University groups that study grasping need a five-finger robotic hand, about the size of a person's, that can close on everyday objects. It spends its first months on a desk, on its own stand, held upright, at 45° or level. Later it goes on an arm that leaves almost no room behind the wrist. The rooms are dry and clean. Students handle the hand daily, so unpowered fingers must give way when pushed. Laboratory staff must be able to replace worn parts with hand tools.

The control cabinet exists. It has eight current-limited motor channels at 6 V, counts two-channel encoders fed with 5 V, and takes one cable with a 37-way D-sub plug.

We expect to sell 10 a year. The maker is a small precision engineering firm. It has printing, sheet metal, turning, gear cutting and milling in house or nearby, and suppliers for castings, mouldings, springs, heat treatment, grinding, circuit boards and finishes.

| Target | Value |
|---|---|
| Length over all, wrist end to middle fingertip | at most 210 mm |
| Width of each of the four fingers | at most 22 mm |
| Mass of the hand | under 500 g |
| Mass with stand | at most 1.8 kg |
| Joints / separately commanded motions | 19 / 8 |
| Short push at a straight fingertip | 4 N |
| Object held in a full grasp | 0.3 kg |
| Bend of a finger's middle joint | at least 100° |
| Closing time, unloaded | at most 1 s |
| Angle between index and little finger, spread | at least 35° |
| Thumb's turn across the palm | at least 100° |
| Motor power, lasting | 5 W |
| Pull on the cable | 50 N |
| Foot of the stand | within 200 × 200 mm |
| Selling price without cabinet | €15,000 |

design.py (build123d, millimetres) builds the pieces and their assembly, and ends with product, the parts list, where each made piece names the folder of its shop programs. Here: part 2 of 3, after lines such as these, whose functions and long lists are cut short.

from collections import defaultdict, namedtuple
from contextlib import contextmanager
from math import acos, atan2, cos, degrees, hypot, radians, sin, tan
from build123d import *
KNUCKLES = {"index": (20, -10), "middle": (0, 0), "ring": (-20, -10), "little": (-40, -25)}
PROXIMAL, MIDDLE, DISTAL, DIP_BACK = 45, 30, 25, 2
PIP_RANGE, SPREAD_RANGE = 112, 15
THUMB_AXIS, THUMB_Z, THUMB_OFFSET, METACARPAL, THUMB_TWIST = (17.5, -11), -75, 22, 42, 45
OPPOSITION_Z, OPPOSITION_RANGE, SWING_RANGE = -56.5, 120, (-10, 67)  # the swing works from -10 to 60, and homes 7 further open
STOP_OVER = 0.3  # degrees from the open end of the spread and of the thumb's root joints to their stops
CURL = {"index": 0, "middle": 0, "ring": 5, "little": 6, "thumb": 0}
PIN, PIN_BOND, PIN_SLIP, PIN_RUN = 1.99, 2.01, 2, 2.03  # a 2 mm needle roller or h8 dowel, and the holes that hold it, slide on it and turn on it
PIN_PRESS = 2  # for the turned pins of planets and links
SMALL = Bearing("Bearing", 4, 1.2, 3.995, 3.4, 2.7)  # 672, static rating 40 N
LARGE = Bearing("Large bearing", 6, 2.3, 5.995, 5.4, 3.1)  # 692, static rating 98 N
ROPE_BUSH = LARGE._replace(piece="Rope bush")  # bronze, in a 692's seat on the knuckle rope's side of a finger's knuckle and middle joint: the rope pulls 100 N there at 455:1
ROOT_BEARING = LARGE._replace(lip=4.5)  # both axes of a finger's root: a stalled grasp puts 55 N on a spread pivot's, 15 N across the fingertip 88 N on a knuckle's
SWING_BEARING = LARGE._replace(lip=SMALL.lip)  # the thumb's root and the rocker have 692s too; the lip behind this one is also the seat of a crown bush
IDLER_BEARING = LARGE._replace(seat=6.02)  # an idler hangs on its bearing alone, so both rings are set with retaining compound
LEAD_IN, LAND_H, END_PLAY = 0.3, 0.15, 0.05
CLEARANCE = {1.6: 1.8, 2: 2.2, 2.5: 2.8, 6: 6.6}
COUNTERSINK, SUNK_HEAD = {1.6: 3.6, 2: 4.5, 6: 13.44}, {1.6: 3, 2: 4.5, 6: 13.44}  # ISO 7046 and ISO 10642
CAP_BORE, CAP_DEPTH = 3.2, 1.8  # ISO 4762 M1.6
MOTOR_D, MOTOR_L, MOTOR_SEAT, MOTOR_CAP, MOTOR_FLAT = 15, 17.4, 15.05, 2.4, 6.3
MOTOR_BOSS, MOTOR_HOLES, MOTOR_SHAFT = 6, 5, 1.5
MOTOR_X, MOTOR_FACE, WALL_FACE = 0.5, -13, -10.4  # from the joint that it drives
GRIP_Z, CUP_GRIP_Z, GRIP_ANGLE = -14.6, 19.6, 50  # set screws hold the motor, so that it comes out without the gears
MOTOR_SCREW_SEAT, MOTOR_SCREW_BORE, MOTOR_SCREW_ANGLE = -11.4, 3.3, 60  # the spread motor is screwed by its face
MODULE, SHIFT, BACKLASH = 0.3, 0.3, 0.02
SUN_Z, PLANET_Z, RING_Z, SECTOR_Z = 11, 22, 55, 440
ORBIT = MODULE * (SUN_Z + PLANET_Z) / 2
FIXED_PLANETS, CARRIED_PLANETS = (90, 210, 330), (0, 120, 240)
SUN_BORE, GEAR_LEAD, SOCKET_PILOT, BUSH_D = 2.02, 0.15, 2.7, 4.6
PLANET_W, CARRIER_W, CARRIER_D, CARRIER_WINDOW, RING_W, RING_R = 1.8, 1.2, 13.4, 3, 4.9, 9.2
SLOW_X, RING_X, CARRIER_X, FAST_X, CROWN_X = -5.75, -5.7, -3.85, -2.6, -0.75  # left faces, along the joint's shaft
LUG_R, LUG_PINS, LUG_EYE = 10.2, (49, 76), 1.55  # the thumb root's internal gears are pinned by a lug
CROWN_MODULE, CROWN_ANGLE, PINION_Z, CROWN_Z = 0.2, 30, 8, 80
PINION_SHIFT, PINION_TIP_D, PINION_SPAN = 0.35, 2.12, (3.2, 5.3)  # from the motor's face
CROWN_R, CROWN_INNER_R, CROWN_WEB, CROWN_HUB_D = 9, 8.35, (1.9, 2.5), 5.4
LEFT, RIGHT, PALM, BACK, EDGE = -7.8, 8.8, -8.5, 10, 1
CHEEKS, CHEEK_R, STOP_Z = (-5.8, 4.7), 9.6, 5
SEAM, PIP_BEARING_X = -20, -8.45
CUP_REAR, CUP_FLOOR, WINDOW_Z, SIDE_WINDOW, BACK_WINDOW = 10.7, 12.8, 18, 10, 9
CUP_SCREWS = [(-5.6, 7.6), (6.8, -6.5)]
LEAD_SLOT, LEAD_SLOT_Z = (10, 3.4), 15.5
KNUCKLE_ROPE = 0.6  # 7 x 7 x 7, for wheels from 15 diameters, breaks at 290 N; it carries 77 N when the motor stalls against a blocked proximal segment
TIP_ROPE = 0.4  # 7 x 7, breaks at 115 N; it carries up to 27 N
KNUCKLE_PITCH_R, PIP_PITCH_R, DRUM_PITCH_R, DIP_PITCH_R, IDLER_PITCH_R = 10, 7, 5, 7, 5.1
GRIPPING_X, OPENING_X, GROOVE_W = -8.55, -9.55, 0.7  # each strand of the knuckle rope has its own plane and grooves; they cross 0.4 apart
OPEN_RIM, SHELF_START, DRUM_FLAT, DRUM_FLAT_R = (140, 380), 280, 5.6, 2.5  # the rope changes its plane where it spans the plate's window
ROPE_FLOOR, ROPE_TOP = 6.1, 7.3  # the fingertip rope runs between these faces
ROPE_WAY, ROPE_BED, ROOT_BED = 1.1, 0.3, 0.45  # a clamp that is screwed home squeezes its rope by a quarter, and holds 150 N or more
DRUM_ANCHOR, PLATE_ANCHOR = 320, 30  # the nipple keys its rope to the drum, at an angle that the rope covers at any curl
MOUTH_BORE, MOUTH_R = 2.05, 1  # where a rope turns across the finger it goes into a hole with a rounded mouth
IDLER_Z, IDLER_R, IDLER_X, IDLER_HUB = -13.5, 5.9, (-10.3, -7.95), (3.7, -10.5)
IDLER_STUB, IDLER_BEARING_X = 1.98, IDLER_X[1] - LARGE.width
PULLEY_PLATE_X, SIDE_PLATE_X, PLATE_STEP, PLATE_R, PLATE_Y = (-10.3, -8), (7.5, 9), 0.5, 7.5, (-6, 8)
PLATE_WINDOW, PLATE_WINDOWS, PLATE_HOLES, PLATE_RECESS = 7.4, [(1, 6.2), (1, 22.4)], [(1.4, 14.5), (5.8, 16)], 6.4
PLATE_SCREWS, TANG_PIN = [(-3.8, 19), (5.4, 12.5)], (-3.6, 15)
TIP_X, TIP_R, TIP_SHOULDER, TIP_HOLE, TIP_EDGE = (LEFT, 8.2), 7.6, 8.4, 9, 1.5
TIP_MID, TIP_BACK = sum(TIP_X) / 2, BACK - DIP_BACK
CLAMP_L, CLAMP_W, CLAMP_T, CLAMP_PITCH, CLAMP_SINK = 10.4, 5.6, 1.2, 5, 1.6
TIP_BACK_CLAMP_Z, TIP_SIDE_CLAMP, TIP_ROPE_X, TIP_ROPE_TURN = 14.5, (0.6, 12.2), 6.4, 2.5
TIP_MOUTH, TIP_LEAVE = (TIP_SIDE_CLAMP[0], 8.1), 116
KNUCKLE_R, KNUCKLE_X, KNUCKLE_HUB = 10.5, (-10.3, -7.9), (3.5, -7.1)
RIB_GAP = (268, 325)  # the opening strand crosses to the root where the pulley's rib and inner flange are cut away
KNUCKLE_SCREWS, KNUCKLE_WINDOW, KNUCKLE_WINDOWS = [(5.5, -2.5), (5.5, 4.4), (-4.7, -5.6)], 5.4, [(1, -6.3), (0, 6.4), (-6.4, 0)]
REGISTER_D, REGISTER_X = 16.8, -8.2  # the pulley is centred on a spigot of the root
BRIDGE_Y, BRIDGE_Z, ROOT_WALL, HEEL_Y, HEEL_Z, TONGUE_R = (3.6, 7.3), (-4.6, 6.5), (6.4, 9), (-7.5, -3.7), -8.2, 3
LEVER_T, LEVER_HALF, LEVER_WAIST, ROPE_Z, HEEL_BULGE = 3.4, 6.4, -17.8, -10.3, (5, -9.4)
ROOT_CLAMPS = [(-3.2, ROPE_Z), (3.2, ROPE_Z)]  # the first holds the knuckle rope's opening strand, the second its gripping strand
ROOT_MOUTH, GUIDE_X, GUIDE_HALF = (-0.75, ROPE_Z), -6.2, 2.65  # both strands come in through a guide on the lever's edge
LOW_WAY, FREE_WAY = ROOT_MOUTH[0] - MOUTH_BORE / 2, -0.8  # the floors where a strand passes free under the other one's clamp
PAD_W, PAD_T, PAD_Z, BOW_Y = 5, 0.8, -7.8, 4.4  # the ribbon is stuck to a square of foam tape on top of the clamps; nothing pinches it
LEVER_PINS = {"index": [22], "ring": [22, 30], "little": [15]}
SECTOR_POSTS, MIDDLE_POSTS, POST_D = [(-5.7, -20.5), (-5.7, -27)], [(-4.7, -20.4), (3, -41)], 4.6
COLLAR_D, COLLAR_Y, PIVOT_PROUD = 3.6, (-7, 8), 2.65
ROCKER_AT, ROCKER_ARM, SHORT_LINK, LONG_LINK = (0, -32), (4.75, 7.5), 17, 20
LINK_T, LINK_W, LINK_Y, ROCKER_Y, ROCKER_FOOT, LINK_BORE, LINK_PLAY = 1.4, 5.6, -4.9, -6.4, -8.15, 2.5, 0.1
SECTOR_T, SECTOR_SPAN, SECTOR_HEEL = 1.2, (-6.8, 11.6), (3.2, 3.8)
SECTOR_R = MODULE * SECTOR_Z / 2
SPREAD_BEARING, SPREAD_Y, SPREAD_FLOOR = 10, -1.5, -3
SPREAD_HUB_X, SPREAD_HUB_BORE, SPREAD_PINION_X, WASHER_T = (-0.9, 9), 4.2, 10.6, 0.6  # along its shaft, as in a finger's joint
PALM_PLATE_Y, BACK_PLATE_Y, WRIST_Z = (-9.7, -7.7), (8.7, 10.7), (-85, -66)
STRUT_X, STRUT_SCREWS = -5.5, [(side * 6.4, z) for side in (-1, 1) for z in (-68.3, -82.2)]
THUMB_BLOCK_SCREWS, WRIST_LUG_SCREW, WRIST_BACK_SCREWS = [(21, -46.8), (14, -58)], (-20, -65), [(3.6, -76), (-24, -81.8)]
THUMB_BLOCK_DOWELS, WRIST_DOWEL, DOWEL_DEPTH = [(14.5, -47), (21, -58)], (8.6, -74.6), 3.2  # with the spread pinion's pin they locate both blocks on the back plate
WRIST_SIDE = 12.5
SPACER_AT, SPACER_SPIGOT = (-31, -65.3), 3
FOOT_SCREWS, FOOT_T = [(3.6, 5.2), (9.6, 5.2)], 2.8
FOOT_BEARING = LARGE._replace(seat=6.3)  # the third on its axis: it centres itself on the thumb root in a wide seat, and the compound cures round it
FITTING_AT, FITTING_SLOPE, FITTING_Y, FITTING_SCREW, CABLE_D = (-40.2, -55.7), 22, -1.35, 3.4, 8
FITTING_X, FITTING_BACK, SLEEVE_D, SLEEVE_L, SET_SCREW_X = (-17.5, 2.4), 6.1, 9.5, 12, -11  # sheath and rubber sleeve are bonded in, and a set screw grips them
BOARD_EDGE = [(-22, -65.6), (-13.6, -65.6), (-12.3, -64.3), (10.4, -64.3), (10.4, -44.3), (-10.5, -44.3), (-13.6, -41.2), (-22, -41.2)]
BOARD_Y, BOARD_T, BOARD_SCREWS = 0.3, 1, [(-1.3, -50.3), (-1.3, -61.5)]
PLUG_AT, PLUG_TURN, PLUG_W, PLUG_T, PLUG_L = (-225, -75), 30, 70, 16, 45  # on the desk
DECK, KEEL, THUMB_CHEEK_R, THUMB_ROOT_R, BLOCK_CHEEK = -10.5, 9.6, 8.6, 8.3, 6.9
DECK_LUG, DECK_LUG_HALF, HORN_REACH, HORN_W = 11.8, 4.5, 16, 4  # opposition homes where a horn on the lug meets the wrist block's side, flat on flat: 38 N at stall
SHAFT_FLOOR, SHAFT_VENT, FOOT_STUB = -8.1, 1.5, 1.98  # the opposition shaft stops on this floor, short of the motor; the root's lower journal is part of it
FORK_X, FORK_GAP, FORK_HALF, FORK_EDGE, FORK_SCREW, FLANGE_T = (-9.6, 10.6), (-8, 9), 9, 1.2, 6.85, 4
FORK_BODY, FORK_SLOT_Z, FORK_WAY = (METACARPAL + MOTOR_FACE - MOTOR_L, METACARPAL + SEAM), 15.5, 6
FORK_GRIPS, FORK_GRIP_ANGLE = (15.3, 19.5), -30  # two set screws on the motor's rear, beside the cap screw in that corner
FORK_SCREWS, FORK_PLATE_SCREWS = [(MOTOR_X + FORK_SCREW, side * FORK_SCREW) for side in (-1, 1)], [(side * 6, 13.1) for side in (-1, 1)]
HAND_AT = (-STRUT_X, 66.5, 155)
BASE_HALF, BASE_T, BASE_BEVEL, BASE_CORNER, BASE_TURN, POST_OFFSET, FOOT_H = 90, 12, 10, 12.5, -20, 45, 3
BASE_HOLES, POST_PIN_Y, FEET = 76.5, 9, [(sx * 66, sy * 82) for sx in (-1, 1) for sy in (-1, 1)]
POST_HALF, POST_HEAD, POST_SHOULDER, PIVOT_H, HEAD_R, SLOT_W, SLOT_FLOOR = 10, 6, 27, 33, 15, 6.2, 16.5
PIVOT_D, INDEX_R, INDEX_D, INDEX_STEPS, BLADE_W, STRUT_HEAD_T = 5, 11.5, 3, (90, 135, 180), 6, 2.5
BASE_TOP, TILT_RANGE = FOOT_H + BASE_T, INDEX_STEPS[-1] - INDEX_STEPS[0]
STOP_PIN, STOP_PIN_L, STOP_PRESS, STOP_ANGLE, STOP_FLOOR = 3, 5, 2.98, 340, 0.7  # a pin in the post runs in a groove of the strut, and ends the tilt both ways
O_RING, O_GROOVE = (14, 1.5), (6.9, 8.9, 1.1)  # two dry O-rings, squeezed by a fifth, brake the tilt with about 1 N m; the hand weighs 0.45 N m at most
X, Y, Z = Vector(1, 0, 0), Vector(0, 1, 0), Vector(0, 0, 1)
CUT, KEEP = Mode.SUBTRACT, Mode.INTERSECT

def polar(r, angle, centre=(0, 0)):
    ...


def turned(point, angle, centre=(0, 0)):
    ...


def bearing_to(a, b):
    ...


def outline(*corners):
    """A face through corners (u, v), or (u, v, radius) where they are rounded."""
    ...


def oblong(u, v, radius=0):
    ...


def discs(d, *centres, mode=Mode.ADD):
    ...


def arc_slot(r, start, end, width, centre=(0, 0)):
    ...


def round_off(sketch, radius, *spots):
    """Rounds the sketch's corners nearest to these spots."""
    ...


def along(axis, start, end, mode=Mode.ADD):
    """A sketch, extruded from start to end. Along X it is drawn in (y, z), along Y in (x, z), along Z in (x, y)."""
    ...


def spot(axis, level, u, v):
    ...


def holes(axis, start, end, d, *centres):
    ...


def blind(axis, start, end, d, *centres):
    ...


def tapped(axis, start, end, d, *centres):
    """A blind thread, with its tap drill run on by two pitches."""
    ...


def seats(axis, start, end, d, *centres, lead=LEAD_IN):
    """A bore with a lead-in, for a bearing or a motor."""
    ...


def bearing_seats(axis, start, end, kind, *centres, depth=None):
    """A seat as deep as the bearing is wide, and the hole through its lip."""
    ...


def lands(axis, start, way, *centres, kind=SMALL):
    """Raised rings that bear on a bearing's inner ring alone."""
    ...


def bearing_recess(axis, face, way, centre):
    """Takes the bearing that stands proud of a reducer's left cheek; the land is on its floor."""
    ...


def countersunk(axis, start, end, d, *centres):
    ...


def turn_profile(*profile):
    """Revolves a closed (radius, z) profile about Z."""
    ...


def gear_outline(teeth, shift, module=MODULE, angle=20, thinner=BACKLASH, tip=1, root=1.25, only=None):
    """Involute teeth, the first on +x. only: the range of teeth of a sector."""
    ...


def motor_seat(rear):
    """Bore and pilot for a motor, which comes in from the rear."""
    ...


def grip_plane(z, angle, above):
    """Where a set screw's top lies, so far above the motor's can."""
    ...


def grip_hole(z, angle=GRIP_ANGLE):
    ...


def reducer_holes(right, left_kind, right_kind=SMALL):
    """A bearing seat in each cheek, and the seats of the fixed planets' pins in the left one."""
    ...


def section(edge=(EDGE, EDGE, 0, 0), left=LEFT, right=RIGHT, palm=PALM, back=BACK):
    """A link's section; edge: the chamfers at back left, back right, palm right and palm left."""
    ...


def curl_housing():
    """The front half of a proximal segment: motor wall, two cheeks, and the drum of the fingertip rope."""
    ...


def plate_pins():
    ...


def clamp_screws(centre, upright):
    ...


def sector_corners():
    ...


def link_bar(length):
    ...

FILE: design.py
def make_short_link():
    """From a lever's pin to the rocker; the notch clears the long link's eye."""
    with BuildPart() as link:
        link_bar(SHORT_LINK)
        with along(Z, 0, LINK_T, CUT):
            discs(6.6, (5.9, -5.1))
        holes(Z, 0, LINK_T, LINK_BORE, (0, 0))
        holes(Z, 0, LINK_T, PIN_PRESS, (SHORT_LINK, 0))
    return link.part


def make_long_link():
    with BuildPart() as link:
        link_bar(LONG_LINK)
        holes(Z, 0, LINK_T, LINK_BORE, (0, 0), (LONG_LINK, 0))
    return link.part


def make_rocker():
    arm = hypot(*ROCKER_ARM)
    with BuildPart() as rocker:
        with along(Z, 0, LINK_T):
            SlotCenterToCenter(2 * arm, LINK_W)
        holes(Z, 0, LINK_T, LINK_BORE, (-arm, 0), (0, 0), (arm, 0))
    return rocker.part


def rocker_pin_profile():
    """z is the palm's y. The rocker is pressed on up to the flange; both shoulders bear on inner rings."""
    journal, seat_r, flange, low, high = PIN / 2, (LINK_BORE + 0.02) / 2, COLLAR_D / 2, ROCKER_FOOT, -LEVER_T - END_PLAY
    return [(journal - 0.2, low - 1.3), (journal, low - 1.1), (journal, low), (seat_r, low), (seat_r, ROCKER_Y - 0.8), (flange, ROCKER_Y - 0.8),
            (flange, ROCKER_Y), (seat_r, ROCKER_Y), (seat_r, high - 0.1), (seat_r - 0.1, high), (journal, high),
            (journal, high + LARGE.width - 0.1), (journal - 0.2, high + LARGE.width + 0.1)]


def make_rocker_pin():
    profile = rocker_pin_profile()
    with BuildPart() as pin:
        turn_profile((0, profile[0][1]), *profile, (0, profile[-1][1]))
    return pin.part


def link_pin_profile():
    journal, neck, tip = (LINK_BORE - 0.04) / 2, LINK_T + 1.5 * LINK_PLAY, (PIN_PRESS + 0.03) / 2
    return [(1.9, -neck - 0.6), (1.9, -neck), (journal, -neck), (journal, 0), (tip, 0), (tip, LINK_T - 0.3), (tip - 0.2, LINK_T - 0.1)]


def make_link_pin():
    profile = link_pin_profile()
    with BuildPart() as pin:
        turn_profile((0, profile[0][1]), *profile, (0, profile[-1][1]))
    return pin.part


# ---- Palm

def spread_axis():
    """Where the spread pinion stands, in (x, z)."""
    return polar(MODULE * (SECTOR_Z + SUN_Z) / 2, SPREAD_BEARING - 90, KNUCKLES["ring"])


def fitting_screws():
    return [turned((0, side * FITTING_SCREW), FITTING_SLOPE, FITTING_AT) for side in (-1, 1)]


def prongs():
    """The finger edge of both plates, from the index side to the little finger."""
    return [(23.8, -6.2, 3.7), (16.2, -6.2, 3.7), (16.2, -18.4, 4.8), (6.2, -18.4, 5), (3.2, 3.5, 3.4), (-3.2, 3.5, 3.4), (-5.6, -18.7, 5), (-16.1, -18.7, 5),
            (-16.2, -6.2, 3.7), (-23.5, -6.2, 3.7), (-25.7, -34, 5), (-36.1, -34, 4.8), (-36.2, -21.2, 3.7), (-43.8, -21.2, 3.7), (-43.8, -26, 4), (-42.4, -30, 6)]


def make_palm_plate():
    outer, inner = PALM_PLATE_Y
    with BuildPart() as plate:
        with along(Y, outer, inner):
            add(outline(*prongs(), (-42, -35, 4), (-43.3, -39, 6), (-43.3, -68.5, 11), (-16.8, -68.5, 1), (-16.8, -45.5, 4.5), (16.5, -45.5, 4), (18.6, -49.4, 1.5), (23.6, -49.4, 1.5)))
        holes(Y, outer, inner, 18, (-28.5, -52.8))
        holes(Y, outer, inner, 11.5, (-7.7, -28.4), (8.5, -28.2))
        bearing_seats(Y, inner, outer, SMALL, ROCKER_AT, depth=inner - ROCKER_FOOT + END_PLAY + SMALL.width)
        bearing_seats(Y, inner, outer, ROOT_BEARING, *[KNUCKLES[f] for f in LEVER_PINS], depth=inner - COLLAR_Y[0] + END_PLAY + LARGE.width)
        holes(Y, outer, inner, 2.4, (-4.7, -20.6))
        holes(Y, outer, inner, SPACER_SPIGOT, (-39.7, -48), SPACER_AT)
        countersunk(Y, outer, inner, 2, KNUCKLES["middle"], THUMB_BLOCK_SCREWS[0], WRIST_LUG_SCREW, fitting_screws()[0], (6.7, -41.8))
    return plate.part


def back_screws():
    return [KNUCKLES["middle"], *MIDDLE_POSTS, *THUMB_BLOCK_SCREWS, *WRIST_BACK_SCREWS, SPACER_AT, *fitting_screws()]


def make_back_plate():
    inner, outer = BACK_PLATE_Y
    edge = [c if abs(c[1] + 18.7) > 0.01 else (c[0], -17.2, 4.6) for c in prongs()]
    with BuildPart() as plate:
        with along(Y, inner, outer):
            add(outline(*edge, (-42.2, -34, 3), (-45.4, -38, 2), (-45.6, -53, 10), (-35, WRIST_Z[0], 12), (6, WRIST_Z[0], 14), (24, -64, 14), (24, -20, 20)))
        for x, z, d in ((-2.2, -65, 14.5), (-10.5, -50.5, 14.5), (-19, -66, 13), (-29.5, -47.8, 16), (-15, -32, 12), (12, -30, 14), (7.5, -51.5, 9), (-39.9, -45, 3)):
            holes(Y, outer, inner, d, (x, z))
        bearing_seats(Y, inner, outer, ROOT_BEARING, *[KNUCKLES[f] for f in LEVER_PINS], depth=COLLAR_Y[1] + END_PLAY + LARGE.width - inner)
        holes(Y, outer, inner, PIN_SLIP, spread_axis(), WRIST_DOWEL, *THUMB_BLOCK_DOWELS)
        holes(Y, inner, SPREAD_PINION_X + WASHER_T + SPREAD_Y - MOTOR_X, BUSH_D + 0.2, spread_axis())
        countersunk(Y, outer, inner, 2, *back_screws())
    return plate.part


def spread_screws():
    """The spread motor's two screws, in (y, z)."""
    return [polar(MOTOR_HOLES, a, (SPREAD_Y, spread_axis()[1])) for a in (-MOTOR_SCREW_ANGLE, MOTOR_SCREW_ANGLE)]


def make_wrist_block():
    (cx, cz), front, back = spread_axis(), PALM_PLATE_Y[1], BACK_PLATE_Y[0]
    face, wall, end, side = cx + MOTOR_FACE, cx + WALL_FACE, -27, 5.2
    with BuildPart() as block:
        with along(Z, *WRIST_Z):
            add(outline((end, front), (side, front), (side + 0.8, -2.5, 6), (WRIST_SIDE, 2), (WRIST_SIDE, back), (end, back)))
            add(oblong((wall, cx + CROWN_R + 0.6), (SPREAD_FLOOR, 12)), mode=CUT)
        with along(X, end, STRUT_X - 10.3):  # the motor's sleeve stands proud of the palm plate
            add(outline((front, WRIST_Z[0]), (front - 2.2, WRIST_Z[0] + 4), (front - 2.2, -71.5), (front, -68.7)))
        with along(X, -23, -17):
            add(oblong((front, SPREAD_FLOOR), (WRIST_Z[1], -62.3)))
        with along(Y, BRIDGE_Y[1] - 0.2, back, CUT):  # room for the sector; its edge meets the end of this room when the fingers are spread
            tip, heel = (turned(p, SPREAD_RANGE + STOP_OVER, KNUCKLES["ring"]) for p in (sector_corners()[1], SECTOR_HEEL))
            discs(2 * SECTOR_R + 1.6, KNUCKLES["ring"])
            add(outline(tip, (20, tip[1]), (20, heel[1]), heel), mode=CUT)
            discs(3.2, turned((1.4, 1.6), bearing_to(tip, heel), tip))
        seats(X, end, face, MOTOR_SEAT, (SPREAD_Y, cz))
        holes(X, face, wall, MOTOR_BOSS + 0.02, (SPREAD_Y, cz))
        holes(X, face, wall, CLEARANCE[1.6], *spread_screws())
        holes(X, 13, cx + MOTOR_SCREW_SEAT, MOTOR_SCREW_BORE, *spread_screws())  # counterbores, and the driver's way to them
        holes(Y, front, SPREAD_FLOOR, PIN_BOND, (cx, cz))
        for x, z in STRUT_SCREWS:
            (holes if x < 0 else tapped)(Y, front, SPREAD_FLOOR - 0.5 * (x > 0), 2.5, (STRUT_X + x, z))
        holes(Y, front, SPREAD_FLOOR, 2, WRIST_LUG_SCREW)
        tapped(Y, back, back - 3.7, 2, WRIST_BACK_SCREWS[0])
        holes(Y, back, SPREAD_Y, 2, WRIST_BACK_SCREWS[1])
        blind(Y, back, back - DOWEL_DEPTH - 1, PIN_BOND, WRIST_DOWEL)
        tapped(Z, WRIST_Z[0], WRIST_Z[0] + 4, 2, *FOOT_SCREWS)
    return block.part


def in_thumb_block(x, z):
    """A palm (x, z) as the thumb block's (x, z): its joint's shaft lies along the fingers."""
    return z - OPPOSITION_Z, x - THUMB_AXIS[0]


def make_thumb_block():
    """Housing of the opposition drive, with the pillar that stands between the plates."""
    front, back, board = (THUMB_AXIS[1] - y for y in (PALM_PLATE_Y[1], BACK_PLATE_Y[0], BOARD_Y))
    bosses, screws = [in_thumb_block(*s) for s in BOARD_SCREWS], [in_thumb_block(*s) for s in THUMB_BLOCK_SCREWS]
    r, rear = THUMB_ROOT_R, -27.5
    with BuildPart() as block:
        with along(Z, rear, WALL_FACE):
            add(section((4.5, 4.5, 0, 0), back=RIGHT))
        for cheek in ((LEFT, CHEEKS[0]), (CHEEKS[1], BLOCK_CHEEK)):
            with along(X, *cheek):
                add(outline((-r, WALL_FACE), (6.2, WALL_FACE), (r, -3, 8), (r, r, r), (-r, r, r)))
        with along(Z, -6.5, 6):
            add(outline((12.5, front), (CHEEKS[1], front), (CHEEKS[1], -12.2, 1.6), (-4.5, -12.2), (-4.5, back), (12.5, back)))
        with along(Y, PALM, board):
            discs(4, *bosses)
        motor_seat(rear)
        grip_hole(GRIP_Z, 90)
        reducer_holes(BLOCK_CHEEK, ROOT_BEARING)
        blind(Y, back, back + DOWEL_DEPTH + 1, PIN_BOND, *[in_thumb_block(*p) for p in THUMB_BLOCK_DOWELS])
        holes(X, -4.5, 12.5, 3.6, (-16, 0))
        tapped(Y, board, board + 2.6, 1.6, *bosses)
        tapped(Y, front, front - 3.6, 2, screws[0])
        tapped(Y, back, back + 3.6, 2, *screws)
    return block.part


def make_foot_plate():
    """Under the wrist: it carries the thumb root's lower bearing."""
    with BuildPart() as plate:
        with along(Z, -FOOT_T, 0):
            add(outline((0, 8.4, 3), (13.5, 8.4, 3), (25.5, -14.6, 6), (14.5, -19, 6), (0, 2.6, 4)))
        bearing_seats(Z, 0, -FOOT_T, FOOT_BEARING, THUMB_AXIS)
        countersunk(Z, -FOOT_T, 0, 2, *FOOT_SCREWS)
    return plate.part


def make_cable_fitting():
    """The cable comes in along +x; the inner end stands between the plates."""
    front, back, half = PALM_PLATE_Y[1], BACK_PLATE_Y[0], 5.5
    with BuildPart() as fitting:
        with along(X, *FITTING_X):
            add(section((1, 1, 1, 1), front, FITTING_BACK, -half, half))
        with along(X, -2.6, FITTING_X[1]):
            add(oblong((front, back), (-half, half)))
        seats(X, FITTING_X[0], FITTING_X[0] + SLEEVE_L, SLEEVE_D + 0.1, (FITTING_Y, 0))
        holes(X, *FITTING_X, CABLE_D + 0.2, (FITTING_Y, 0))
        tapped(Y, front, front + 3.6, 2, (0, -FITTING_SCREW))
        tapped(Y, back, back - 3.6, 2, (0, -FITTING_SCREW), (0, FITTING_SCREW))
        holes(Y, FITTING_BACK, FITTING_Y, 2.5, (SET_SCREW_X, 0))
    return fitting.part


def spacer_profile():
    length = BACK_PLATE_Y[0] - PALM_PLATE_Y[1]
    return [(SPACER_SPIGOT / 2 - 0.25, -0.8), (SPACER_SPIGOT / 2 - 0.05, -0.6), (SPACER_SPIGOT / 2 - 0.05, 0), (POST_D / 2, 0), (POST_D / 2, length)]


def make_spacer_post():
    profile = spacer_profile()
    with BuildPart() as post:
        turn_profile((0, profile[0][1]), *profile, (0, profile[-1][1]))
        tapped(Z, profile[-1][1], profile[-1][1] - 4, 2, (0, 0))
    return post.part


def make_junction_board():
    """Seen from the back of the hand: its x is the palm's -x, its y the palm's z."""
    with BuildPart() as board:
        with along(Z, 0, BOARD_T):
            add(outline(*[(-x, z) for x, z in BOARD_EDGE]))
        holes(Z, 0, BOARD_T, CLEARANCE[1.6], *[(-x, z) for x, z in BOARD_SCREWS])
    return board.part


# ---- Thumb

def deck_pins():
    """Where the opposition gear's lug is pinned to the thumb root, in (x, z)."""
    half = (LUG_PINS[1] - LUG_PINS[0]) / 2
    return [polar(LUG_R, 180 + side * half, (MOTOR_X, -THUMB_OFFSET)) for side in (-1, 1)]


def make_thumb_root():
    """Turns about the opposition axis, and houses the swing drive."""
    axis, r, top = (MOTOR_X, -THUMB_OFFSET), THUMB_ROOT_R, -THUMB_ROOT_R
    rear, stop = axis[1] - r, LUG_PINS[0] + 90 - SWING_RANGE[1] - STOP_OVER
    foot = THUMB_Z - WRIST_Z[0]
    with BuildPart() as root:
        with along(X, LEFT, RIGHT) as side:
            add(oblong((top, KEEL), (rear, -6)))
            add(outline((top, -6), (KEEL, -6), (THUMB_CHEEK_R - 0.1, 1), (top, 1)))
            Circle(THUMB_CHEEK_R)
            # A horn on each cheek stops the fork's first lug pin
            add(outline((0, 0), (THUMB_CHEEK_R - 0.1, 1), (*turned((10.8, -3.2), stop), 1), (*turned((11.2, -PIN / 2), stop), 0.3), turned((1, -PIN / 2), stop)))
            round_off(side, 1.05, turned((THUMB_CHEEK_R, -PIN / 2), stop))
            add(oblong((-12, top), (rear, 12)), mode=CUT)
            add(oblong((-4.5, 4.5), (rear - 3, axis[1] - 2.5), 2.1), mode=CUT)
        with along(X, *CHEEKS, CUT):
            add(oblong((-12, 12), (WALL_FACE, 12)))
        with along(Y, DECK, KEEL, KEEP):
            add(outline((LEFT, 12), (LEFT, rear, r), (RIGHT, rear, r), (RIGHT, 12)))
        with along(Y, DECK, top):
            discs(2 * r, axis)
        with along(Y, DECK, top + 1):
            half, face = DECK_LUG_HALF, THUMB_AXIS[0] - WRIST_SIDE
            heel, tip = (turned((-reach, -face), -STOP_OVER, axis) for reach in (5.5, HORN_REACH))
            add(outline(heel, (heel[0], axis[1] + half, 1.9), (axis[0] - DECK_LUG, axis[1] + half, 1.9), (tip[0], tip[1] + HORN_W, 1.9), (*tip, 0.5)))
        motor_seat(rear)
        grip_hole(GRIP_Z, 90)
        reducer_holes(RIGHT, ROOT_BEARING, SWING_BEARING)
        bearing_recess(Y, DECK, 1, axis)
        with along(Y, KEEL, foot - END_PLAY):
            discs(FOOT_BEARING.land, axis)
        with along(Y, KEEL, foot + FOOT_BEARING.width):
            discs(FOOT_STUB, axis)
        holes(Y, DECK, SHAFT_FLOOR, PIN_BOND, axis)
        holes(Y, SHAFT_FLOOR, 0, SHAFT_VENT, axis)
        holes(Y, DECK, top + 1, PIN_BOND, *deck_pins())
    return root.part


def fork_section():
    return section((FORK_EDGE,) * 4, *FORK_X, -FORK_HALF, FORK_HALF)


def fork_blank(start, end):
    """The thumb's first link between these two x."""
    with along(X, start, end):
        add(outline((-FORK_HALF, FORK_BODY[1]), (-FORK_HALF, -4.5, 1), (1, -8.4, 5), (FORK_HALF, -4, 6), (FORK_HALF, FORK_BODY[1])))
    with along(Z, -12, FORK_BODY[1], KEEP):
        add(fork_section())


def fork_pins():
    return [(0, 0), *[polar(LUG_R, a) for a in LUG_PINS]]


def make_thumb_fork():
    """The rear half of the thumb's first link: it takes the motor's rear, and its arm holds the swing's pins."""
    start, end = FORK_BODY
    with BuildPart() as fork:
        fork_blank(FORK_GAP[0], FORK_X[1])
        with along(X, *FORK_GAP, CUT):
            add(oblong((-12, 12), (-12, start)))
        lands(X, FORK_GAP[1], -1, (0, 0), kind=LARGE)
        seats(Z, end, start, MOTOR_SEAT, (MOTOR_X, 0))
        holes(X, FORK_X[1], 0, PIN_BOND, *fork_pins())
        with along(X, FORK_GAP[0], 0, CUT):  # open to the mouth, so that the motor slides in with its ribbon
            add(oblong((-FORK_WAY / 2, FORK_WAY / 2), (start + 1, end + 4), 1.6))
        holes(X, FORK_GAP[0], 0, 1.6, *FORK_PLATE_SCREWS)
        holes(Z, start, end, CLEARANCE[1.6], *FORK_SCREWS)
        holes(Z, start, start + CAP_DEPTH, CAP_BORE, *FORK_SCREWS)
        for z in FORK_GRIPS:
            grip_hole(z, FORK_GRIP_ANGLE)
    return fork.part


def make_fork_plate():
    """The fork's other arm, with the ribbon's window."""
    outer, inner = FORK_X[0], FORK_GAP[0]
    with BuildPart() as plate:
        fork_blank(outer, inner)
        bearing_recess(X, inner, -1, (0, 0))
        with along(X, outer, inner, CUT):
            with Locations((0, FORK_SLOT_Z)):
                SlotOverall(*LEAD_SLOT)
        holes(X, outer, 0, PIN_SLIP, *fork_pins())
        countersunk(X, outer, inner, 1.6, *FORK_PLATE_SCREWS)
    return plate.part


def make_thumb_housing():
    """A finger's gear housing on a flange that sets it at the thumb's twist."""
    twist = Pos(MOTOR_X, 0) * Rot(0, 0, -THUMB_TWIST) * Pos(-MOTOR_X, 0)
    with BuildPart() as housing:
        curl_housing()
        with along(Z, SEAM, SEAM + FLANGE_T):
            add(twist * fork_section())
        with along(Z, SEAM, WALL_FACE - 0.6, CUT):  # this corner passes the opposition drive
            add(twist * oblong((-12, 12), (-16, -FORK_HALF)))
        motor_seat(SEAM)
        holes(Z, SEAM, SEAM + FLANGE_T, 1.6, *[turned((x - MOTOR_X, y), -THUMB_TWIST, (MOTOR_X, 0)) for x, y in FORK_SCREWS])
    return housing.part


# ---- Stand

def base_plan(half, corner):
    return outline(*[turned(p, 90 * k) for k in range(4) for p in ((half, half - corner), (half - corner, half))])


def post_pin():
    """The post's dowel in the base's (x, y)."""
    return turned((0, POST_PIN_Y), -BASE_TURN, (0, -POST_OFFSET))


def make_base():
    corners = [turned((BASE_HOLES, BASE_HOLES), 90 * k) for k in range(4)]
    with BuildPart() as base:
        with along(Z, 0, BASE_T):
            add(base_plan(BASE_HALF, BASE_CORNER + 1.5))
        chamfer(base.edges().group_by(Axis.Z)[-1], BASE_BEVEL)
        holes(Z, BASE_T, 0, 4.5, *corners)
        holes(Z, BASE_T, 4, 8, *corners)
        countersunk(Z, 0, BASE_T, 6, (0, -POST_OFFSET))
        holes(Z, BASE_T, 0, PIN_BOND, post_pin())
    return base.part


def make_post():
    with BuildPart() as post:
        with along(Z, 0, POST_SHOULDER):
            add(outline(*[(sx * x, sy * y) for sx, sy, order in ((1, 1, 1), (-1, 1, -1), (-1, -1, 1), (1, -1, -1)) for x, y in [(POST_HALF, HEAD_R - 4.5), (POST_HEAD, HEAD_R)][::order]]))
        with along(X, -POST_HEAD, POST_HEAD):
            add(outline((-HEAD_R, POST_SHOULDER), (HEAD_R, POST_SHOULDER), (HEAD_R, PIVOT_H + HEAD_R, HEAD_R), (-HEAD_R, PIVOT_H + HEAD_R, HEAD_R)))
        with along(X, -SLOT_W / 2, SLOT_W / 2, CUT):
            add(oblong((-20, 20), (SLOT_FLOOR, 60)))
        holes(X, -POST_HEAD, POST_HEAD, PIVOT_D, (0, PIVOT_H))
        holes(X, -POST_HEAD, 0, INDEX_D + 0.1, *[polar(INDEX_R, a, (0, PIVOT_H)) for a in INDEX_STEPS])
        holes(X, POST_HEAD, 0, STOP_PRESS, polar(INDEX_R, STOP_ANGLE, (0, PIVOT_H)))
        tapped(Z, 0, 10, 6, (0, 0))
        blind(Z, 0, 6, PIN_RUN, (0, POST_PIN_Y))
    return post.part


def make_strut():
    """Origin on the tilt axis; its head lies on the wrist block."""
    dy, dz = HAND_AT[1], HAND_AT[2] - BASE_TOP - PIVOT_H
    seat, top, keel = PALM_PLATE_Y[1] + dy, dz - 86.8, dz - 101.8
    with BuildPart() as strut:
        with along(X, -BLADE_W / 2, BLADE_W / 2) as side:
            Circle(HEAD_R)
            add(outline((seat, top), (seat, keel), (38, keel, 20), (0, -0.5), (0, HEAD_R - 0.2), (38, top, 20)))
            round_off(side, 3.2, (HEAD_R, 2))
        with along(Y, seat - STRUT_HEAD_T, seat):
            add(outline((-10, dz - 64.6, 1), (10, dz - 64.6, 1), (10, top), (BLADE_W / 2, keel), (-BLADE_W / 2, keel), (-10, top)))
        for way in (-1, 1):
            with along(X, way * BLADE_W / 2, way * (BLADE_W / 2 - O_GROOVE[2]), CUT):
                Circle(O_GROOVE[1])
                Circle(O_GROOVE[0], mode=CUT)
        with along(X, STOP_FLOOR, BLADE_W / 2, CUT):
            arc_slot(INDEX_R, STOP_ANGLE - TILT_RANGE, STOP_ANGLE, STOP_PIN + 0.1)
        holes(X, -SLOT_W, SLOT_W, PIVOT_D, (0, 0))
        holes(X, -SLOT_W, SLOT_W, INDEX_D, polar(INDEX_R, INDEX_STEPS[0]))
        holes(Y, seat, seat - STRUT_HEAD_T, CLEARANCE[2.5], *[(x, z + dz) for x, z in STRUT_SCREWS])
    return strut.part


def pivot_pin_profile():
    """Grooved at both ends for DIN 6799 clips of size 4."""
    r, groove = (PIVOT_D - 0.04) / 2, POST_HEAD + 0.05
    half = [(r, groove), (2, groove), (2, groove + 0.8), (r, groove + 0.8), (r, groove + 1.9), (r - 0.3, groove + 2.2)]
    return [(radius, -z) for radius, z in half[::-1]] + half


def make_pivot_pin():
    profile = pivot_pin_profile()
    with BuildPart() as pin:
        turn_profile((0, profile[0][1]), *profile, (0, profile[-1][1]))
    return pin.part


def thumb_screw_profile():
    """The shoulder bears on the post's cheek at z = 0; the thread goes into the strut."""
    r = INDEX_D / 2
    return [(5.7, -10), (6, -9.7), (6, -7.3), (5.7, -7), (2.5, -7), (2.5, 0), (r, 0), (r, 7.7), (r - 0.3, 8)]

def make_thumb_screw():
    profile = thumb_screw_profile()
    with BuildPart() as screw:
        turn_profile((0, profile[0][1]), *profile, (0, profile[-1][1]))
    return screw.part


# ---- Bought parts

def make_motor():
    r, cap = MOTOR_D / 2, MOTOR_CAP - MOTOR_L
    with BuildPart() as motor:
        turn_profile((0, -MOTOR_L), (r - 0.3, -MOTOR_L), (r, 0.3 - MOTOR_L), (r, cap - 0.1), (r - 0.15, cap), (r, cap + 0.1), (r, -0.3), (r - 0.3, 0),
                     (MOTOR_BOSS / 2, 0), (MOTOR_BOSS / 2, 1), (0, 1))
        with along(Z, -MOTOR_L, cap, CUT):
            add(oblong((-r, r), (-r, -MOTOR_FLAT)))
        holes(Z, 1, -12, MOTOR_SHAFT + 0.02, (0, 0))
        holes(Z, 0, -2, 1.6, *[polar(MOTOR_HOLES, 60 * k) for k in range(6)])
    return motor.part


def make_motor_rotor():
    """With the pinion that the motor's maker fits on the shaft's reduced end."""
    with BuildPart() as rotor:
        with along(Z, *PINION_SPAN):
            add(gear_outline(PINION_Z, PINION_SHIFT, CROWN_MODULE, thinner=0))
            Circle(PINION_TIP_D / 2, mode=KEEP)
        with along(Z, -11.9, PINION_SPAN[0]):
            Circle(MOTOR_SHAFT / 2)
    return rotor.part


def raceway(kind, play=0):
    """(radius, z) along the inner ring's outside."""
    r, middle, half = kind.land / 2 + play, kind.width / 2, kind.width / 5
    return [(r, middle - half), (r - 0.15, middle - half / 2), (r - 0.15, middle + half / 2), (r, middle + half)]


def make_outer_ring(kind):
    r, w, lip, shield = kind.d / 2, kind.width, kind.lip / 2, kind.land / 2 + 0.03
    with BuildPart() as ring:
        turn_profile((r, 0), (r, w), (lip, w), (lip, w - 0.15), (shield, w - 0.15), *raceway(kind, 0.03)[::-1], (shield, 0.15), (lip, 0.15), (lip, 0))
    return ring.part


def make_inner_ring(kind):
    with BuildPart() as ring:
        turn_profile((PIN_SLIP / 2, 0), (kind.land / 2, 0), *raceway(kind), (kind.land / 2, kind.width), (PIN_SLIP / 2, kind.width))
    return ring.part


def make_dowel(length, d=PIN):
    r, end = d / 2, round(d / 10, 1)
    with BuildPart() as dowel:
        turn_profile((0, 0), (r - end, 0), (r, end), (r, length - end), (r - end, length), (0, length))
    return dowel.part


def make_screw(kind, d, length):
    """Origin under the head, or on top of a countersunk or set screw; the shank points to -z."""
    r, rim, cone = d / 2, SUNK_HEAD.get(d, d) / 2, COUNTERSINK.get(d, d) / 2
    head, top, key = {"cap": ([(r, 0), (1.5, 0), (1.5, 1.45), (1.35, 1.6)], 1.6, 1.5), "pan": ([(r, 0), (1.6, 0), (1.6, 0.55), (1, 1.3)], 1.3, 0),
                      "button": ([(r, 0), (2.35, 0), (2.35, 0.25), (1.8, 1), (0.95, 1.4)], 1.4, 1.5), "set": ([(r, 0)], 0, {2: 0.9, 2.5: 1.3}.get(d)),
                      "sunk": (dict.fromkeys([(r, r - cone), (rim, rim - cone), (rim, 0)]), 0, {1.6: 0, 2: 1.3, 6: 4}.get(d))}[kind]
    with BuildPart() as screw:
        turn_profile((0, -length), (0.76 * r, -length), (r, 0.24 * r - length), *head, (0, top))
        with along(Z, top - 0.4 * d, top, CUT):
            if key:
                RegularPolygon(key / 2, 6, major_radius=False)
            else:
                Rectangle(1.4, 0.35)
                Rectangle(0.35, 1.4)
    return screw.part


def make_clip():
    with BuildPart() as clip:
        with along(Z, 0, 0.7):
            Circle(4.5)
            Circle(2, mode=CUT)
            add(outline((-1.7, 0), (1.7, 0), (2.2, 5), (-2.2, 5)), mode=CUT)
    return clip.part


def make_rope_nipple(d, length, end, rope):
    """Origin on the rope, which runs along y."""
    with BuildPart() as nipple:
        with along(Z, end - length, end):
            Circle(d / 2)
        holes(Y, -d, d, rope, (0, 0))
    return nipple.part


def make_ribbon_pad():
    with BuildPart() as pad:
        with along(Z, 0, PAD_T):
            Rectangle(PAD_W, PAD_W)
    return pad.part


def make_o_ring():
    bore, cord = O_RING
    with BuildPart() as ring:
        Torus((bore + cord) / 2, cord / 2)
    return ring.part


def make_cable_sleeve():
    with BuildPart() as sleeve:
        turn_profile((CABLE_D / 2, 0), (SLEEVE_D / 2, 0), (SLEEVE_D / 2, SLEEVE_L), (CABLE_D / 2, SLEEVE_L))
    return sleeve.part


def make_plug():
    """A 37-way D-sub plug in its hood; the cable comes in along +x."""
    with BuildPart() as plug:
        with along(Z, 0, PLUG_T):
            add(outline((0, -8, 2), (PLUG_L - 17, -PLUG_W / 2, 4), (PLUG_L, -PLUG_W / 2), (PLUG_L, PLUG_W / 2), (PLUG_L - 17, PLUG_W / 2, 4), (0, 8, 2)))
        with along(X, PLUG_L, PLUG_L + 6):
            add(outline((-27.4, 3.4, 2.5), (27.4, 3.4, 2.5), (29, 12.6, 2.5), (-29, 12.6, 2.5)))
        holes(X, 0, 10, CABLE_D + 0.1, (0, PLUG_T / 2))
    return plug.part


def make_rubber_foot():
    with BuildPart() as foot:
        turn_profile((0, 0), (6, 0), (5.05, -FOOT_H), (0, -FOOT_H))
    return foot.part


# ---- Putting it together

BEARINGS = {SMALL: "ball bearing 672, 2 x 4 x 1.2", LARGE: "ball bearing 692, 2 x 6 x 2.3"}
MOTOR = "coreless DC motor 1516, 6 V 520 mW, with encoder, AWG 32 ribbon and fitted steel pinion, module 0.2, 8 teeth, 20 degrees"
MOTOR_STALL, MOTOR_LASTING, MOTOR_RPM = 0.00155, 0.0004, 12900
REDUCER_EFFICIENCY, SPREAD_EFFICIENCY = 0.75, 0.85  # five meshes and two

places, bodies = defaultdict(list), {"stand": []}
joins, joints, stops, couples, loops, drives, cables, tools = [], [], [], [], [], [], [], []


def fit(piece, body, place):
    """Places one more copy of a piece, and gives its name."""
    places[piece].append(place)
    copy = f"{piece}-{len(places[piece])}"
    bodies.setdefault(body, []).append(copy)
    return copy


def point(frame, *p):
    return [round(v, 4) for v in (frame * Pos(Vector(*p))).position]


def heading(frame, way):
    return [round(v, 6) for v in (frame * Pos(way)).position - frame.position]


def seat(frame, axis, level, centre, way=1, turn=0):
    """A place whose z lies along that axis of the frame."""
    across = Y if axis is X else X
    return frame * Location(Plane(spot(axis, level, *centre), x_dir=across, z_dir=axis * way)) * Rot(0, 0, turn)


def put(copies, frame, way, travel):
    return {"put": [copies] if isinstance(copies, str) else list(copies), "from": heading(frame, way), "travel": travel}


def group(name, steps, frame, way, travel):
    return [{"group": name, "steps": steps}, put("@" + name, frame, way, travel)]


def hinge(name, on, moves, frame, axis, at=(0, 0, 0), **more):
    joints.append({"name": name, "type": "hinge", "on": on, "moves": moves, "at": point(frame, *at), "axis": heading(frame, axis), **more})


def press(copy, *others):
    joins.extend([copy, other, "press"] for other in others)


def bearing(place, outer_body, inner_body, housing, kind=SMALL):
    if kind is ROPE_BUSH:  # a single piece
        rings = (fit(kind.piece, outer_body, place),)
    else:
        rings = fit(f"{kind.piece} outer ring", outer_body, place), fit(f"{kind.piece} inner ring", inner_body, place)
    joins.append([rings[0], housing, "press" if kind.seat < kind.d else "glue"])
    return rings


def dowel(length, body, place, *holders):
    """A pin, set with retaining compound. One that goes through bearings or gears has cured in its holder, with the mating plate as its jig, before it meets them."""
    pin = fit(f"Dowel {length}", body, place)
    joins.extend([pin, holder, "glue"] for holder in holders)
    return pin


def screws(piece, body, frame, axis, level, centres, way):
    """Screws whose heads look that way along the axis, as a step of the order."""
    return put([fit(piece, body, seat(frame, axis, level, c, way)) for c in centres], frame, axis * way, 22)


def mount_motor(name, body, frame, crown_angle, flat=270):
    """A motor with its pinion in mesh with the crown gear, and the flat of its cap toward that angle."""
    face = frame * Pos(MOTOR_X, 0, MOTOR_FACE)
    case = fit("Motor", body, face * Rot(0, 0, flat - 270))
    rotor = fit("Motor rotor", f"{name} rotor", face * Rot(0, 0, (crown_angle - 270) * CROWN_Z / PINION_Z))
    hinge(f"{name} rotor", body, f"{name} rotor", face, Z)
    return case, rotor


def grip(body, frame, z, angle=GRIP_ANGLE, length=4):
    """A set screw on a motor's can, as a step of the order."""
    place = frame * Location(grip_plane(z, angle, length))
    return put(fit(f"Set screw M2x{length}", body, place), place, Z, 8)


def rate(joint, case, rotor, ratio, efficiency):
    drives.append({"joint": joint, "by": [case, rotor], "rated": round(MOTOR_LASTING * ratio * efficiency, 3), "peak": round(MOTOR_STALL * ratio, 2),
                   "speed": round(MOTOR_RPM * 6 / ratio), "brake": False})


def reducer(name, frame, housing, body, output, ring_piece, angle, right, right_kind=SMALL, sense=1, flat=270, left_kind=LARGE):
    """Motor, crown gear and both planetary stages of the joint of that name, whose internal gear stands at this angle.
    The first stage's carrier drives the second sun; the second stage's planets stand on the housing."""
    def sun_angle(carrier):
        return (180 - RING_Z * angle + (SUN_Z + RING_Z) * carrier) / SUN_Z

    def planets(x, carrier, angles, on, stage):
        gears = []
        for k, a in enumerate(angles, 1):
            at, label = polar(ORBIT, carrier + a), f"{name} {stage} planet {k}"
            gears.append(fit("Planet gear", label, seat(frame, X, x, at, turn=carrier + a + RING_Z * (angle - carrier - a) / PLANET_Z)))
            hinge(label, on, label, frame, X, (x + PLANET_W / 2, *at))
        return gears

    def slide_in(copies, aside):
        """Down between the cheeks, then along the shaft's line onto pins or into mesh."""
        return {"put": copies, "path": [heading(frame, X * aside), heading(frame, Z * 25)]}

    def bonded(label, holder, sun):
        joins.append([sun, holder, "glue"])
        return {"group": label, "steps": [{"put": [holder]}, put(sun, frame, -X, 6)]}

    second, k = sun_angle(FIXED_PLANETS[0]), RING_Z / SUN_Z
    first, carried = sun_angle(second), f"{name} carrier"
    rings = [bearing(seat(frame, X, x, (0, 0)), body, output, housing, kind) for kind, x in ((left_kind, PIP_BEARING_X), (right_kind, right - right_kind.width))]
    ring = fit(ring_piece, output, seat(frame, X, RING_X, (0, 0), turn=angle))
    carrier = fit("Planet carrier", carried, seat(frame, X, CARRIER_X, (0, 0), turn=second))
    suns = fit("First sun gear", f"{name} crown", seat(frame, X, FAST_X, (0, 0), turn=first)), fit("Sun gear", carried, seat(frame, X, SLOW_X, (0, 0), turn=second))
    crown = fit("Crown gear", f"{name} crown", seat(frame, X, 0, (0, 0), turn=first))
    bush = fit("Crown bush", f"{name} crown", seat(frame, X, CROWN_WEB[1], (0, 0)))
    hinge(carried, body, carried, frame, X, (CARRIER_X, 0, 0))
    hinge(f"{name} crown", body, f"{name} crown", frame, X, (CROWN_WEB[0], 0, 0))
    fast, slow = planets(FAST_X, second, CARRIED_PLANETS, carried, "first"), planets(SLOW_X, 0, FIXED_PLANETS, body, "second")
    pins = [fit("Planet pin", body, seat(frame, X, LEFT, polar(ORBIT, a))) for a in FIXED_PLANETS]
    press(housing, *pins)
    case, rotor = mount_motor(name, body, frame, first, flat)
    for n in range(3):
        couples.append({"follows": f"{name} second planet {n + 1}", "drive": name, "ratio": sense * RING_Z / PLANET_Z, "between": [slow[n], ring]})
    couples.append({"follows": carried, "drive": f"{name} second planet 1", "ratio": -PLANET_Z / SUN_Z, "between": [suns[1], slow[0]]})
    for n in range(3):
        couples.append({"follows": f"{name} first planet {n + 1}", "drive": name, "ratio": sense * (1 + k) * RING_Z / PLANET_Z, "between": [fast[n], ring], "planet": True})
    couples.append({"follows": f"{name} crown", "drive": f"{name} first planet 1", "ratio": -(k + 2) / (k + 1) * PLANET_Z / SUN_Z, "between": [suns[0], fast[0]], "planet": True})
    couples.append({"follows": f"{name} rotor", "drive": f"{name} crown", "ratio": CROWN_Z / PINION_Z, "between": [rotor, crown]})
    rate(name, case, rotor, k * (k + 2) * CROWN_Z / PINION_Z, REDUCER_EFFICIENCY)
    # The gears go in one by one, each onto a pin or into the one before; a loose pilot pin, pushed on from the left, centres the suns until the shaft drives it out
    steps = [{"put": [housing]}, put(pins, frame, -X, 6), put(rings[0], frame, -X, 6), put(rings[1], frame, X, 8),
             slide_in(slow, PLANET_W), slide_in([ring], PLANET_W), bonded(carried, carrier, suns[1]), slide_in([f"@{carried}"], RING_X + RING_W + 0.1 - SLOW_X),
             slide_in(fast, PLANET_W + 0.1), bonded(f"{name} crown gear", crown, suns[0]), slide_in([f"@{name} crown gear"], PLANET_W + 0.15),
             put(bush, frame, Z, 25), put([case, rotor], frame, -Z, 30)]
    return ring, steps


def wrap(body, frame, x, r, *angles, way, centre=(0, 0)):
    """Points of a rope that runs round a pulley, that way about +x."""
    return [[body, point(frame, x, *polar(r, a, centre)), heading(frame, Vector(0, *polar(way, a + 90)))] for a in angles]


def lead(body, frame, p, way):
    return [body, point(frame, *p), heading(frame, way)]


def clamps(body, frame, axis, level, centres, way, upright):
    """Gives the plates, and the steps that screw them down."""
    plates = [fit("Rope clamp", body, seat(frame, axis, level, c, way, 90 * upright)) for c in centres]
    return plates, [put(plates, frame, axis * way, 12), screws("Sunk screw M1.6x4", body, frame, axis, level + way * CLAMP_T, [s for c in centres for s in clamp_screws(c, upright)], way)]


def over_mouth(body, frame, floor, centre, toward, rope, way):
    """Two points of a rope that comes along a floor, heading toward a hole, and turns into it that way along x."""
    bend, inward = MOUTH_R + rope / 2, Vector(0, *toward).normalized()
    middle = spot(X, floor + way * MOUTH_R, *centre) - inward * (MOUTH_BORE / 2 + MOUTH_R)
    return [lead(body, frame, middle - X * way * bend, inward), lead(body, frame, middle + inward * bend, X * way)]


def backward(points):
    return [[body, at, [-v for v in way]] for body, at, way in points[::-1]]


def digit(name, frame, housing_piece, joint, end_joint, flat=270):
    """All that a finger and the thumb share, from the gear housing to the tip. frame: the driven joint."""
    near, middle, far, curl = f"{name} proximal", f"{name} middle", f"{name} tip", CURL[name]
    ratio = DRUM_PITCH_R / DIP_PITCH_R
    bent = frame * Rot(curl, 0, 0)
    dip = bent * Pos(0, DIP_BACK, MIDDLE)
    end = dip * Rot(curl * ratio, 0, 0)
    housing = fit(housing_piece, near, frame)
    hinge(joint, near, middle, frame, X, range=[-curl, PIP_RANGE - curl])
    hinge(end_joint, middle, far, dip, X, range=[-curl * ratio, (PIP_RANGE - curl) * ratio])
    ring, steps = reducer(joint, frame, housing, near, middle, "Internal gear", curl, ROPE_TOP, flat=flat, left_kind=ROPE_BUSH if name in KNUCKLES else LARGE)
    web, left, right, tip = fit("Middle frame", middle, bent), fit("Pulley plate", middle, bent), fit("Side plate", middle, bent), fit("Fingertip", far, end)
    rings = [bearing(seat(end, X, x, (0, 0)), far, middle, tip) for x in (TIP_X[0], ROPE_TOP - SMALL.width)]
    shafts = [fit(piece, middle, seat(bent, X, 0, at)) for piece, at in zip(("Reducer shaft", "Tip shaft"), plate_pins())]
    press(left, *shafts)
    pin = dowel(18, middle, seat(bent, X, PULLEY_PLATE_X[0] + 2 * PLATE_STEP, TANG_PIN), left)
    nipple = fit("Drum nipple", near, seat(frame, X, (ROPE_FLOOR + ROPE_TOP) / 2, polar(DRUM_PITCH_R, DRUM_ANCHOR), turn=DRUM_ANCHOR))
    plate_steps = [{"put": [left]}, put([*shafts, pin], frame, X, 6)]
    if name in KNUCKLES:
        plate_steps.append(put(fit("Knuckle nipple", middle, seat(bent, X, GRIPPING_X, polar(PIP_PITCH_R, PLATE_ANCHOR), turn=PLATE_ANCHOR)), frame, X, 4))
    tip_steps = [{"put": [tip]}, put(rings[0], end, -X, 5), put(rings[1], end, X, 5)]
    steps += [grip(near, frame, GRIP_Z), put(web, bent, Z, 25), *group(f"{name} pulley plate", plate_steps, frame, -X, 22),
              screws("Sunk screw M1.6x8", middle, bent, X, PULLEY_PLATE_X[0], PLATE_SCREWS[:1], -1), screws("Sunk screw M1.6x5", middle, bent, X, PULLEY_PLATE_X[0], PLATE_SCREWS[1:], -1),
              *group(far, tip_steps, frame, X, 22), put(nipple, frame, X, 5), put(right, frame, X, 6), screws("Sunk screw M1.6x4", middle, bent, X, SIDE_PLATE_X[1], PLATE_SCREWS, 1),
              *clamps(far, end, Y, TIP_BACK - CLAMP_SINK, [(TIP_MID, TIP_BACK_CLAMP_Z)], 1, True)[1], *clamps(far, end, X, TIP_X[0] + CLAMP_SINK, [TIP_SIDE_CLAMP], -1, False)[1]]
    couples.append({"follows": end_joint, "drive": joint, "ratio": ratio, "cable": True})
    # The crossed rope: from under the back clamp round the tip's pulley, through its nipple on the housing's drum, back, and across the tip to the side clamp
    line, lean = degrees(atan2(MIDDLE, DIP_BACK)), degrees(acos((DRUM_PITCH_R + DIP_PITCH_R) / hypot(MIDDLE, DIP_BACK)))
    a, b = ROPE_TOP - 0.35, ROPE_FLOOR + 0.35
    z, side_bed, back_bed = TIP_BACK_CLAMP_Z, TIP_X[0] + CLAMP_SINK + ROPE_BED / 2, TIP_BACK - CLAMP_SINK - ROPE_BED / 2
    cables.append({"d": TIP_ROPE, "finish": "stainless steel", "through": [
        lead(far, end, (side_bed, back_bed, z), X), lead(far, end, (TIP_ROPE_X - TIP_ROPE_TURN, back_bed, z), X), lead(far, end, (TIP_ROPE_X, back_bed + 0.1, z - TIP_ROPE_TURN), -Z),
        *wrap(far, end, a, DIP_PITCH_R, 3, way=-1), *wrap(middle, dip, a, DIP_PITCH_R, line + lean + 180, way=-1), *wrap(middle, bent, a, DRUM_PITCH_R, line + lean, way=1),
        *wrap(near, frame, a, DRUM_PITCH_R, 195, 235, 275, way=1), *wrap(near, frame, (a + b) / 2, DRUM_PITCH_R, DRUM_ANCHOR, way=1), *wrap(near, frame, b, DRUM_PITCH_R, 355, way=1),
        *wrap(middle, bent, b, DRUM_PITCH_R, line - lean, way=1), *wrap(middle, dip, b, DIP_PITCH_R, line - lean + 180, way=-1), *wrap(far, end, b, DIP_PITCH_R, 155, TIP_LEAVE, way=-1),
        *over_mouth(far, end, ROPE_FLOOR, TIP_MOUTH, polar(1, TIP_LEAVE - 90), TIP_ROPE, -1),
        *backward(over_mouth(far, end, side_bed + ROPE_BED / 2, TIP_MOUTH, (0, -1), TIP_ROPE, 1)), lead(far, end, (side_bed - 0.05, TIP_MOUTH[0], DISTAL - 5), Z)]})
    tools.append({"on": tip, "at": point(end, TIP_MID, -3.5, DISTAL - 4.5), "payload_kg": 0.06})
    return housing, steps


def finger(name, root_body, knuckle):
    """One of the four fingers on its root. Gives the root, and the steps that build it."""
    near, middle, ratio = f"{name} proximal", f"{name} middle", PIP_PITCH_R / KNUCKLE_PITCH_R
    link = knuckle * Rot(CURL[name] * ratio, 0, 0)
    frame = link * Pos(0, 0, PROXIMAL)
    bent, wheel = frame * Rot(CURL[name], 0, 0), (0, IDLER_Z)
    hinge(f"{name} MP", root_body, near, knuckle, X, range=[-CURL[name] * ratio, (PIP_RANGE - CURL[name]) * ratio])
    housing, steps = digit(name, frame, "Gear housing", f"{name} PIP", f"{name} DIP")
    cup, root = fit("Motor cup", near, link), fit(f"{name.title()} root", root_body, knuckle)
    pulley = fit("Knuckle pulley", root_body, seat(knuckle, X, 0, (0, 0)))
    ends = KNUCKLE_HUB[1] - LARGE.width, ROOT_WALL[0] + LARGE.width
    rings = [bearing(seat(knuckle, X, x, (0, 0)), root_body, near, holder, kind) for x, holder, kind in ((ends[0], pulley, ROPE_BUSH), (ROOT_WALL[0], root, LARGE))]
    pins = [dowel(6, near, seat(link, X, x, (0, 0), way), cup) for x, way in zip(ends, (1, -1))]
    idler = fit("Idler", f"{name} idler", seat(frame, X, 0, wheel))
    idler_rings = bearing(seat(frame, X, IDLER_BEARING_X, wheel), f"{name} idler", near, idler, IDLER_BEARING)
    joins.append([idler_rings[1], housing, "glue"])
    hinge(f"{name} idler", near, f"{name} idler", frame, X, (GRIPPING_X, *wheel))
    couples.append({"follows": f"{name} MP", "drive": f"{name} PIP", "ratio": ratio, "cable": True})
    plates, clamp_steps = clamps(root_body, knuckle, Y, 0, ROOT_CLAMPS, 1, True)
    pad = fit("Ribbon pad", root_body, seat(knuckle, Y, CLAMP_T, (0, PAD_Z)))
    joins.extend([pad, plate, "glue"] for plate in plates)
    root_steps = [{"put": [root]}, put(rings[1], knuckle, -X, 5)]
    steps += [*group(f"{name} idler", [{"put": [idler]}, put(idler_rings, frame, X, 5)], frame, -X, 6),
              *group(f"{name} cup", [{"put": [cup]}, put(pins[0], link, -X, 6), put(pins[1], link, X, 6)], link, -Z, 16),
              screws("Cap screw M1.6x16", near, link, Z, CUP_REAR + CAP_DEPTH, CUP_SCREWS, -1), grip(near, link, CUP_GRIP_Z), *group(f"{name} root", root_steps, knuckle, X, 22),
              *group(f"{name} pulley", [{"put": [pulley]}, put(rings[0], knuckle, X, 5)], knuckle, -X, 6),
              screws("Sunk screw M1.6x5", root_body, knuckle, X, KNUCKLE_X[0], KNUCKLE_SCREWS, -1), *clamp_steps, put(pad, knuckle, Y, 12)]
    # The knuckle rope: from the second clamp round the root's pulley and the idler, crossed onto the pulley plate's drum and through its nipple, and back the same way to the first clamp
    lean = 90 - degrees(acos((KNUCKLE_PITCH_R - IDLER_PITCH_R) / (PROXIMAL + IDLER_Z)))
    cross = degrees(acos((IDLER_PITCH_R + PIP_PITCH_R) / -IDLER_Z))
    a, b, window, aside = GRIPPING_X, OPENING_X, bearing_to((0, 0), PLATE_WINDOWS[0]), ROPE_WAY / 2
    bed, tail, rest = -ROOT_BED / 2, ROOT_WALL[1] - 1, KNUCKLE_ROPE / 2
    span = [lead(middle, bent, (x, *turned((DRUM_FLAT + rest, side * 2.8), window)), Vector(0, *polar(1, window + 90))) for x, side in ((a, -1), (b, 1))]
    cables.append({"d": KNUCKLE_ROPE, "finish": "stainless steel", "through": [
        *[lead(root_body, knuckle, (x, bed, ROPE_Z + aside), -X) for x in (tail, 0.4)],
        *backward(over_mouth(root_body, knuckle, REGISTER_X, ROOT_MOUTH, (4, -1), KNUCKLE_ROPE, 1)), *wrap(root_body, knuckle, a, KNUCKLE_PITCH_R, 250, way=-1),
        *wrap(near, link, a, KNUCKLE_PITCH_R, 180 - lean, way=-1), *wrap(near, frame, a, IDLER_PITCH_R, 180 - lean, 90 + cross, way=-1, centre=wheel),
        *wrap(near, frame, a, PIP_PITCH_R, 270 + cross, way=1), *wrap(middle, bent, a, PIP_PITCH_R, PLATE_ANCHOR - 60, PLATE_ANCHOR, way=1), *span,
        *wrap(middle, bent, b, PIP_PITCH_R, 128, way=1), *wrap(near, frame, b, PIP_PITCH_R, 270 - cross, way=1),
        *wrap(near, frame, b, IDLER_PITCH_R, 90 - cross, lean, way=-1, centre=wheel), *wrap(near, link, b, KNUCKLE_PITCH_R, lean, way=-1),
        *wrap(root_body, knuckle, b, KNUCKLE_PITCH_R, 0, RIB_GAP[1], way=-1), *over_mouth(root_body, knuckle, REGISTER_X, ROOT_MOUTH, (-5, -1), KNUCKLE_ROPE, 1),
        lead(root_body, knuckle, (GUIDE_X + 1, bed, ROPE_Z - aside), X), lead(root_body, knuckle, (0, bed, ROPE_Z - aside), X), lead(root_body, knuckle, (tail, FREE_WAY + rest, ROPE_Z - aside), X)]})
    return root, steps


def meet(a, ra, b, rb, side):
    """Where two links, hinged at a and b, meet."""
    span = hypot(b[0] - a[0], b[1] - a[1])
    return polar(ra, bearing_to(a, b) + side * degrees(acos((ra * ra + span * span - rb * rb) / (2 * ra * span))), a)


def linkage(spread):
    """The pins of the spread linkage in (x, z), and each finger's angle about +y."""
    ring_near, ring_far = (polar(arm, spread - 90, KNUCKLES["ring"]) for arm in LEVER_PINS["ring"])
    low = meet(ROCKER_AT, hypot(*ROCKER_ARM), ring_near, SHORT_LINK, 1)
    high = (2 * ROCKER_AT[0] - low[0], 2 * ROCKER_AT[1] - low[1])
    index = meet(KNUCKLES["index"], LEVER_PINS["index"][0], high, SHORT_LINK, 1)
    little = meet(KNUCKLES["little"], LEVER_PINS["little"][0], ring_far, LONG_LINK, -1)
    pins = {"ring near": ring_near, "ring far": ring_far, "low": low, "high": high, "index": index, "little": little}
    return pins, {"middle": 0, "ring": -spread, **{f: -90 - bearing_to(KNUCKLES[f], pins[f]) for f in ("index", "little")}}
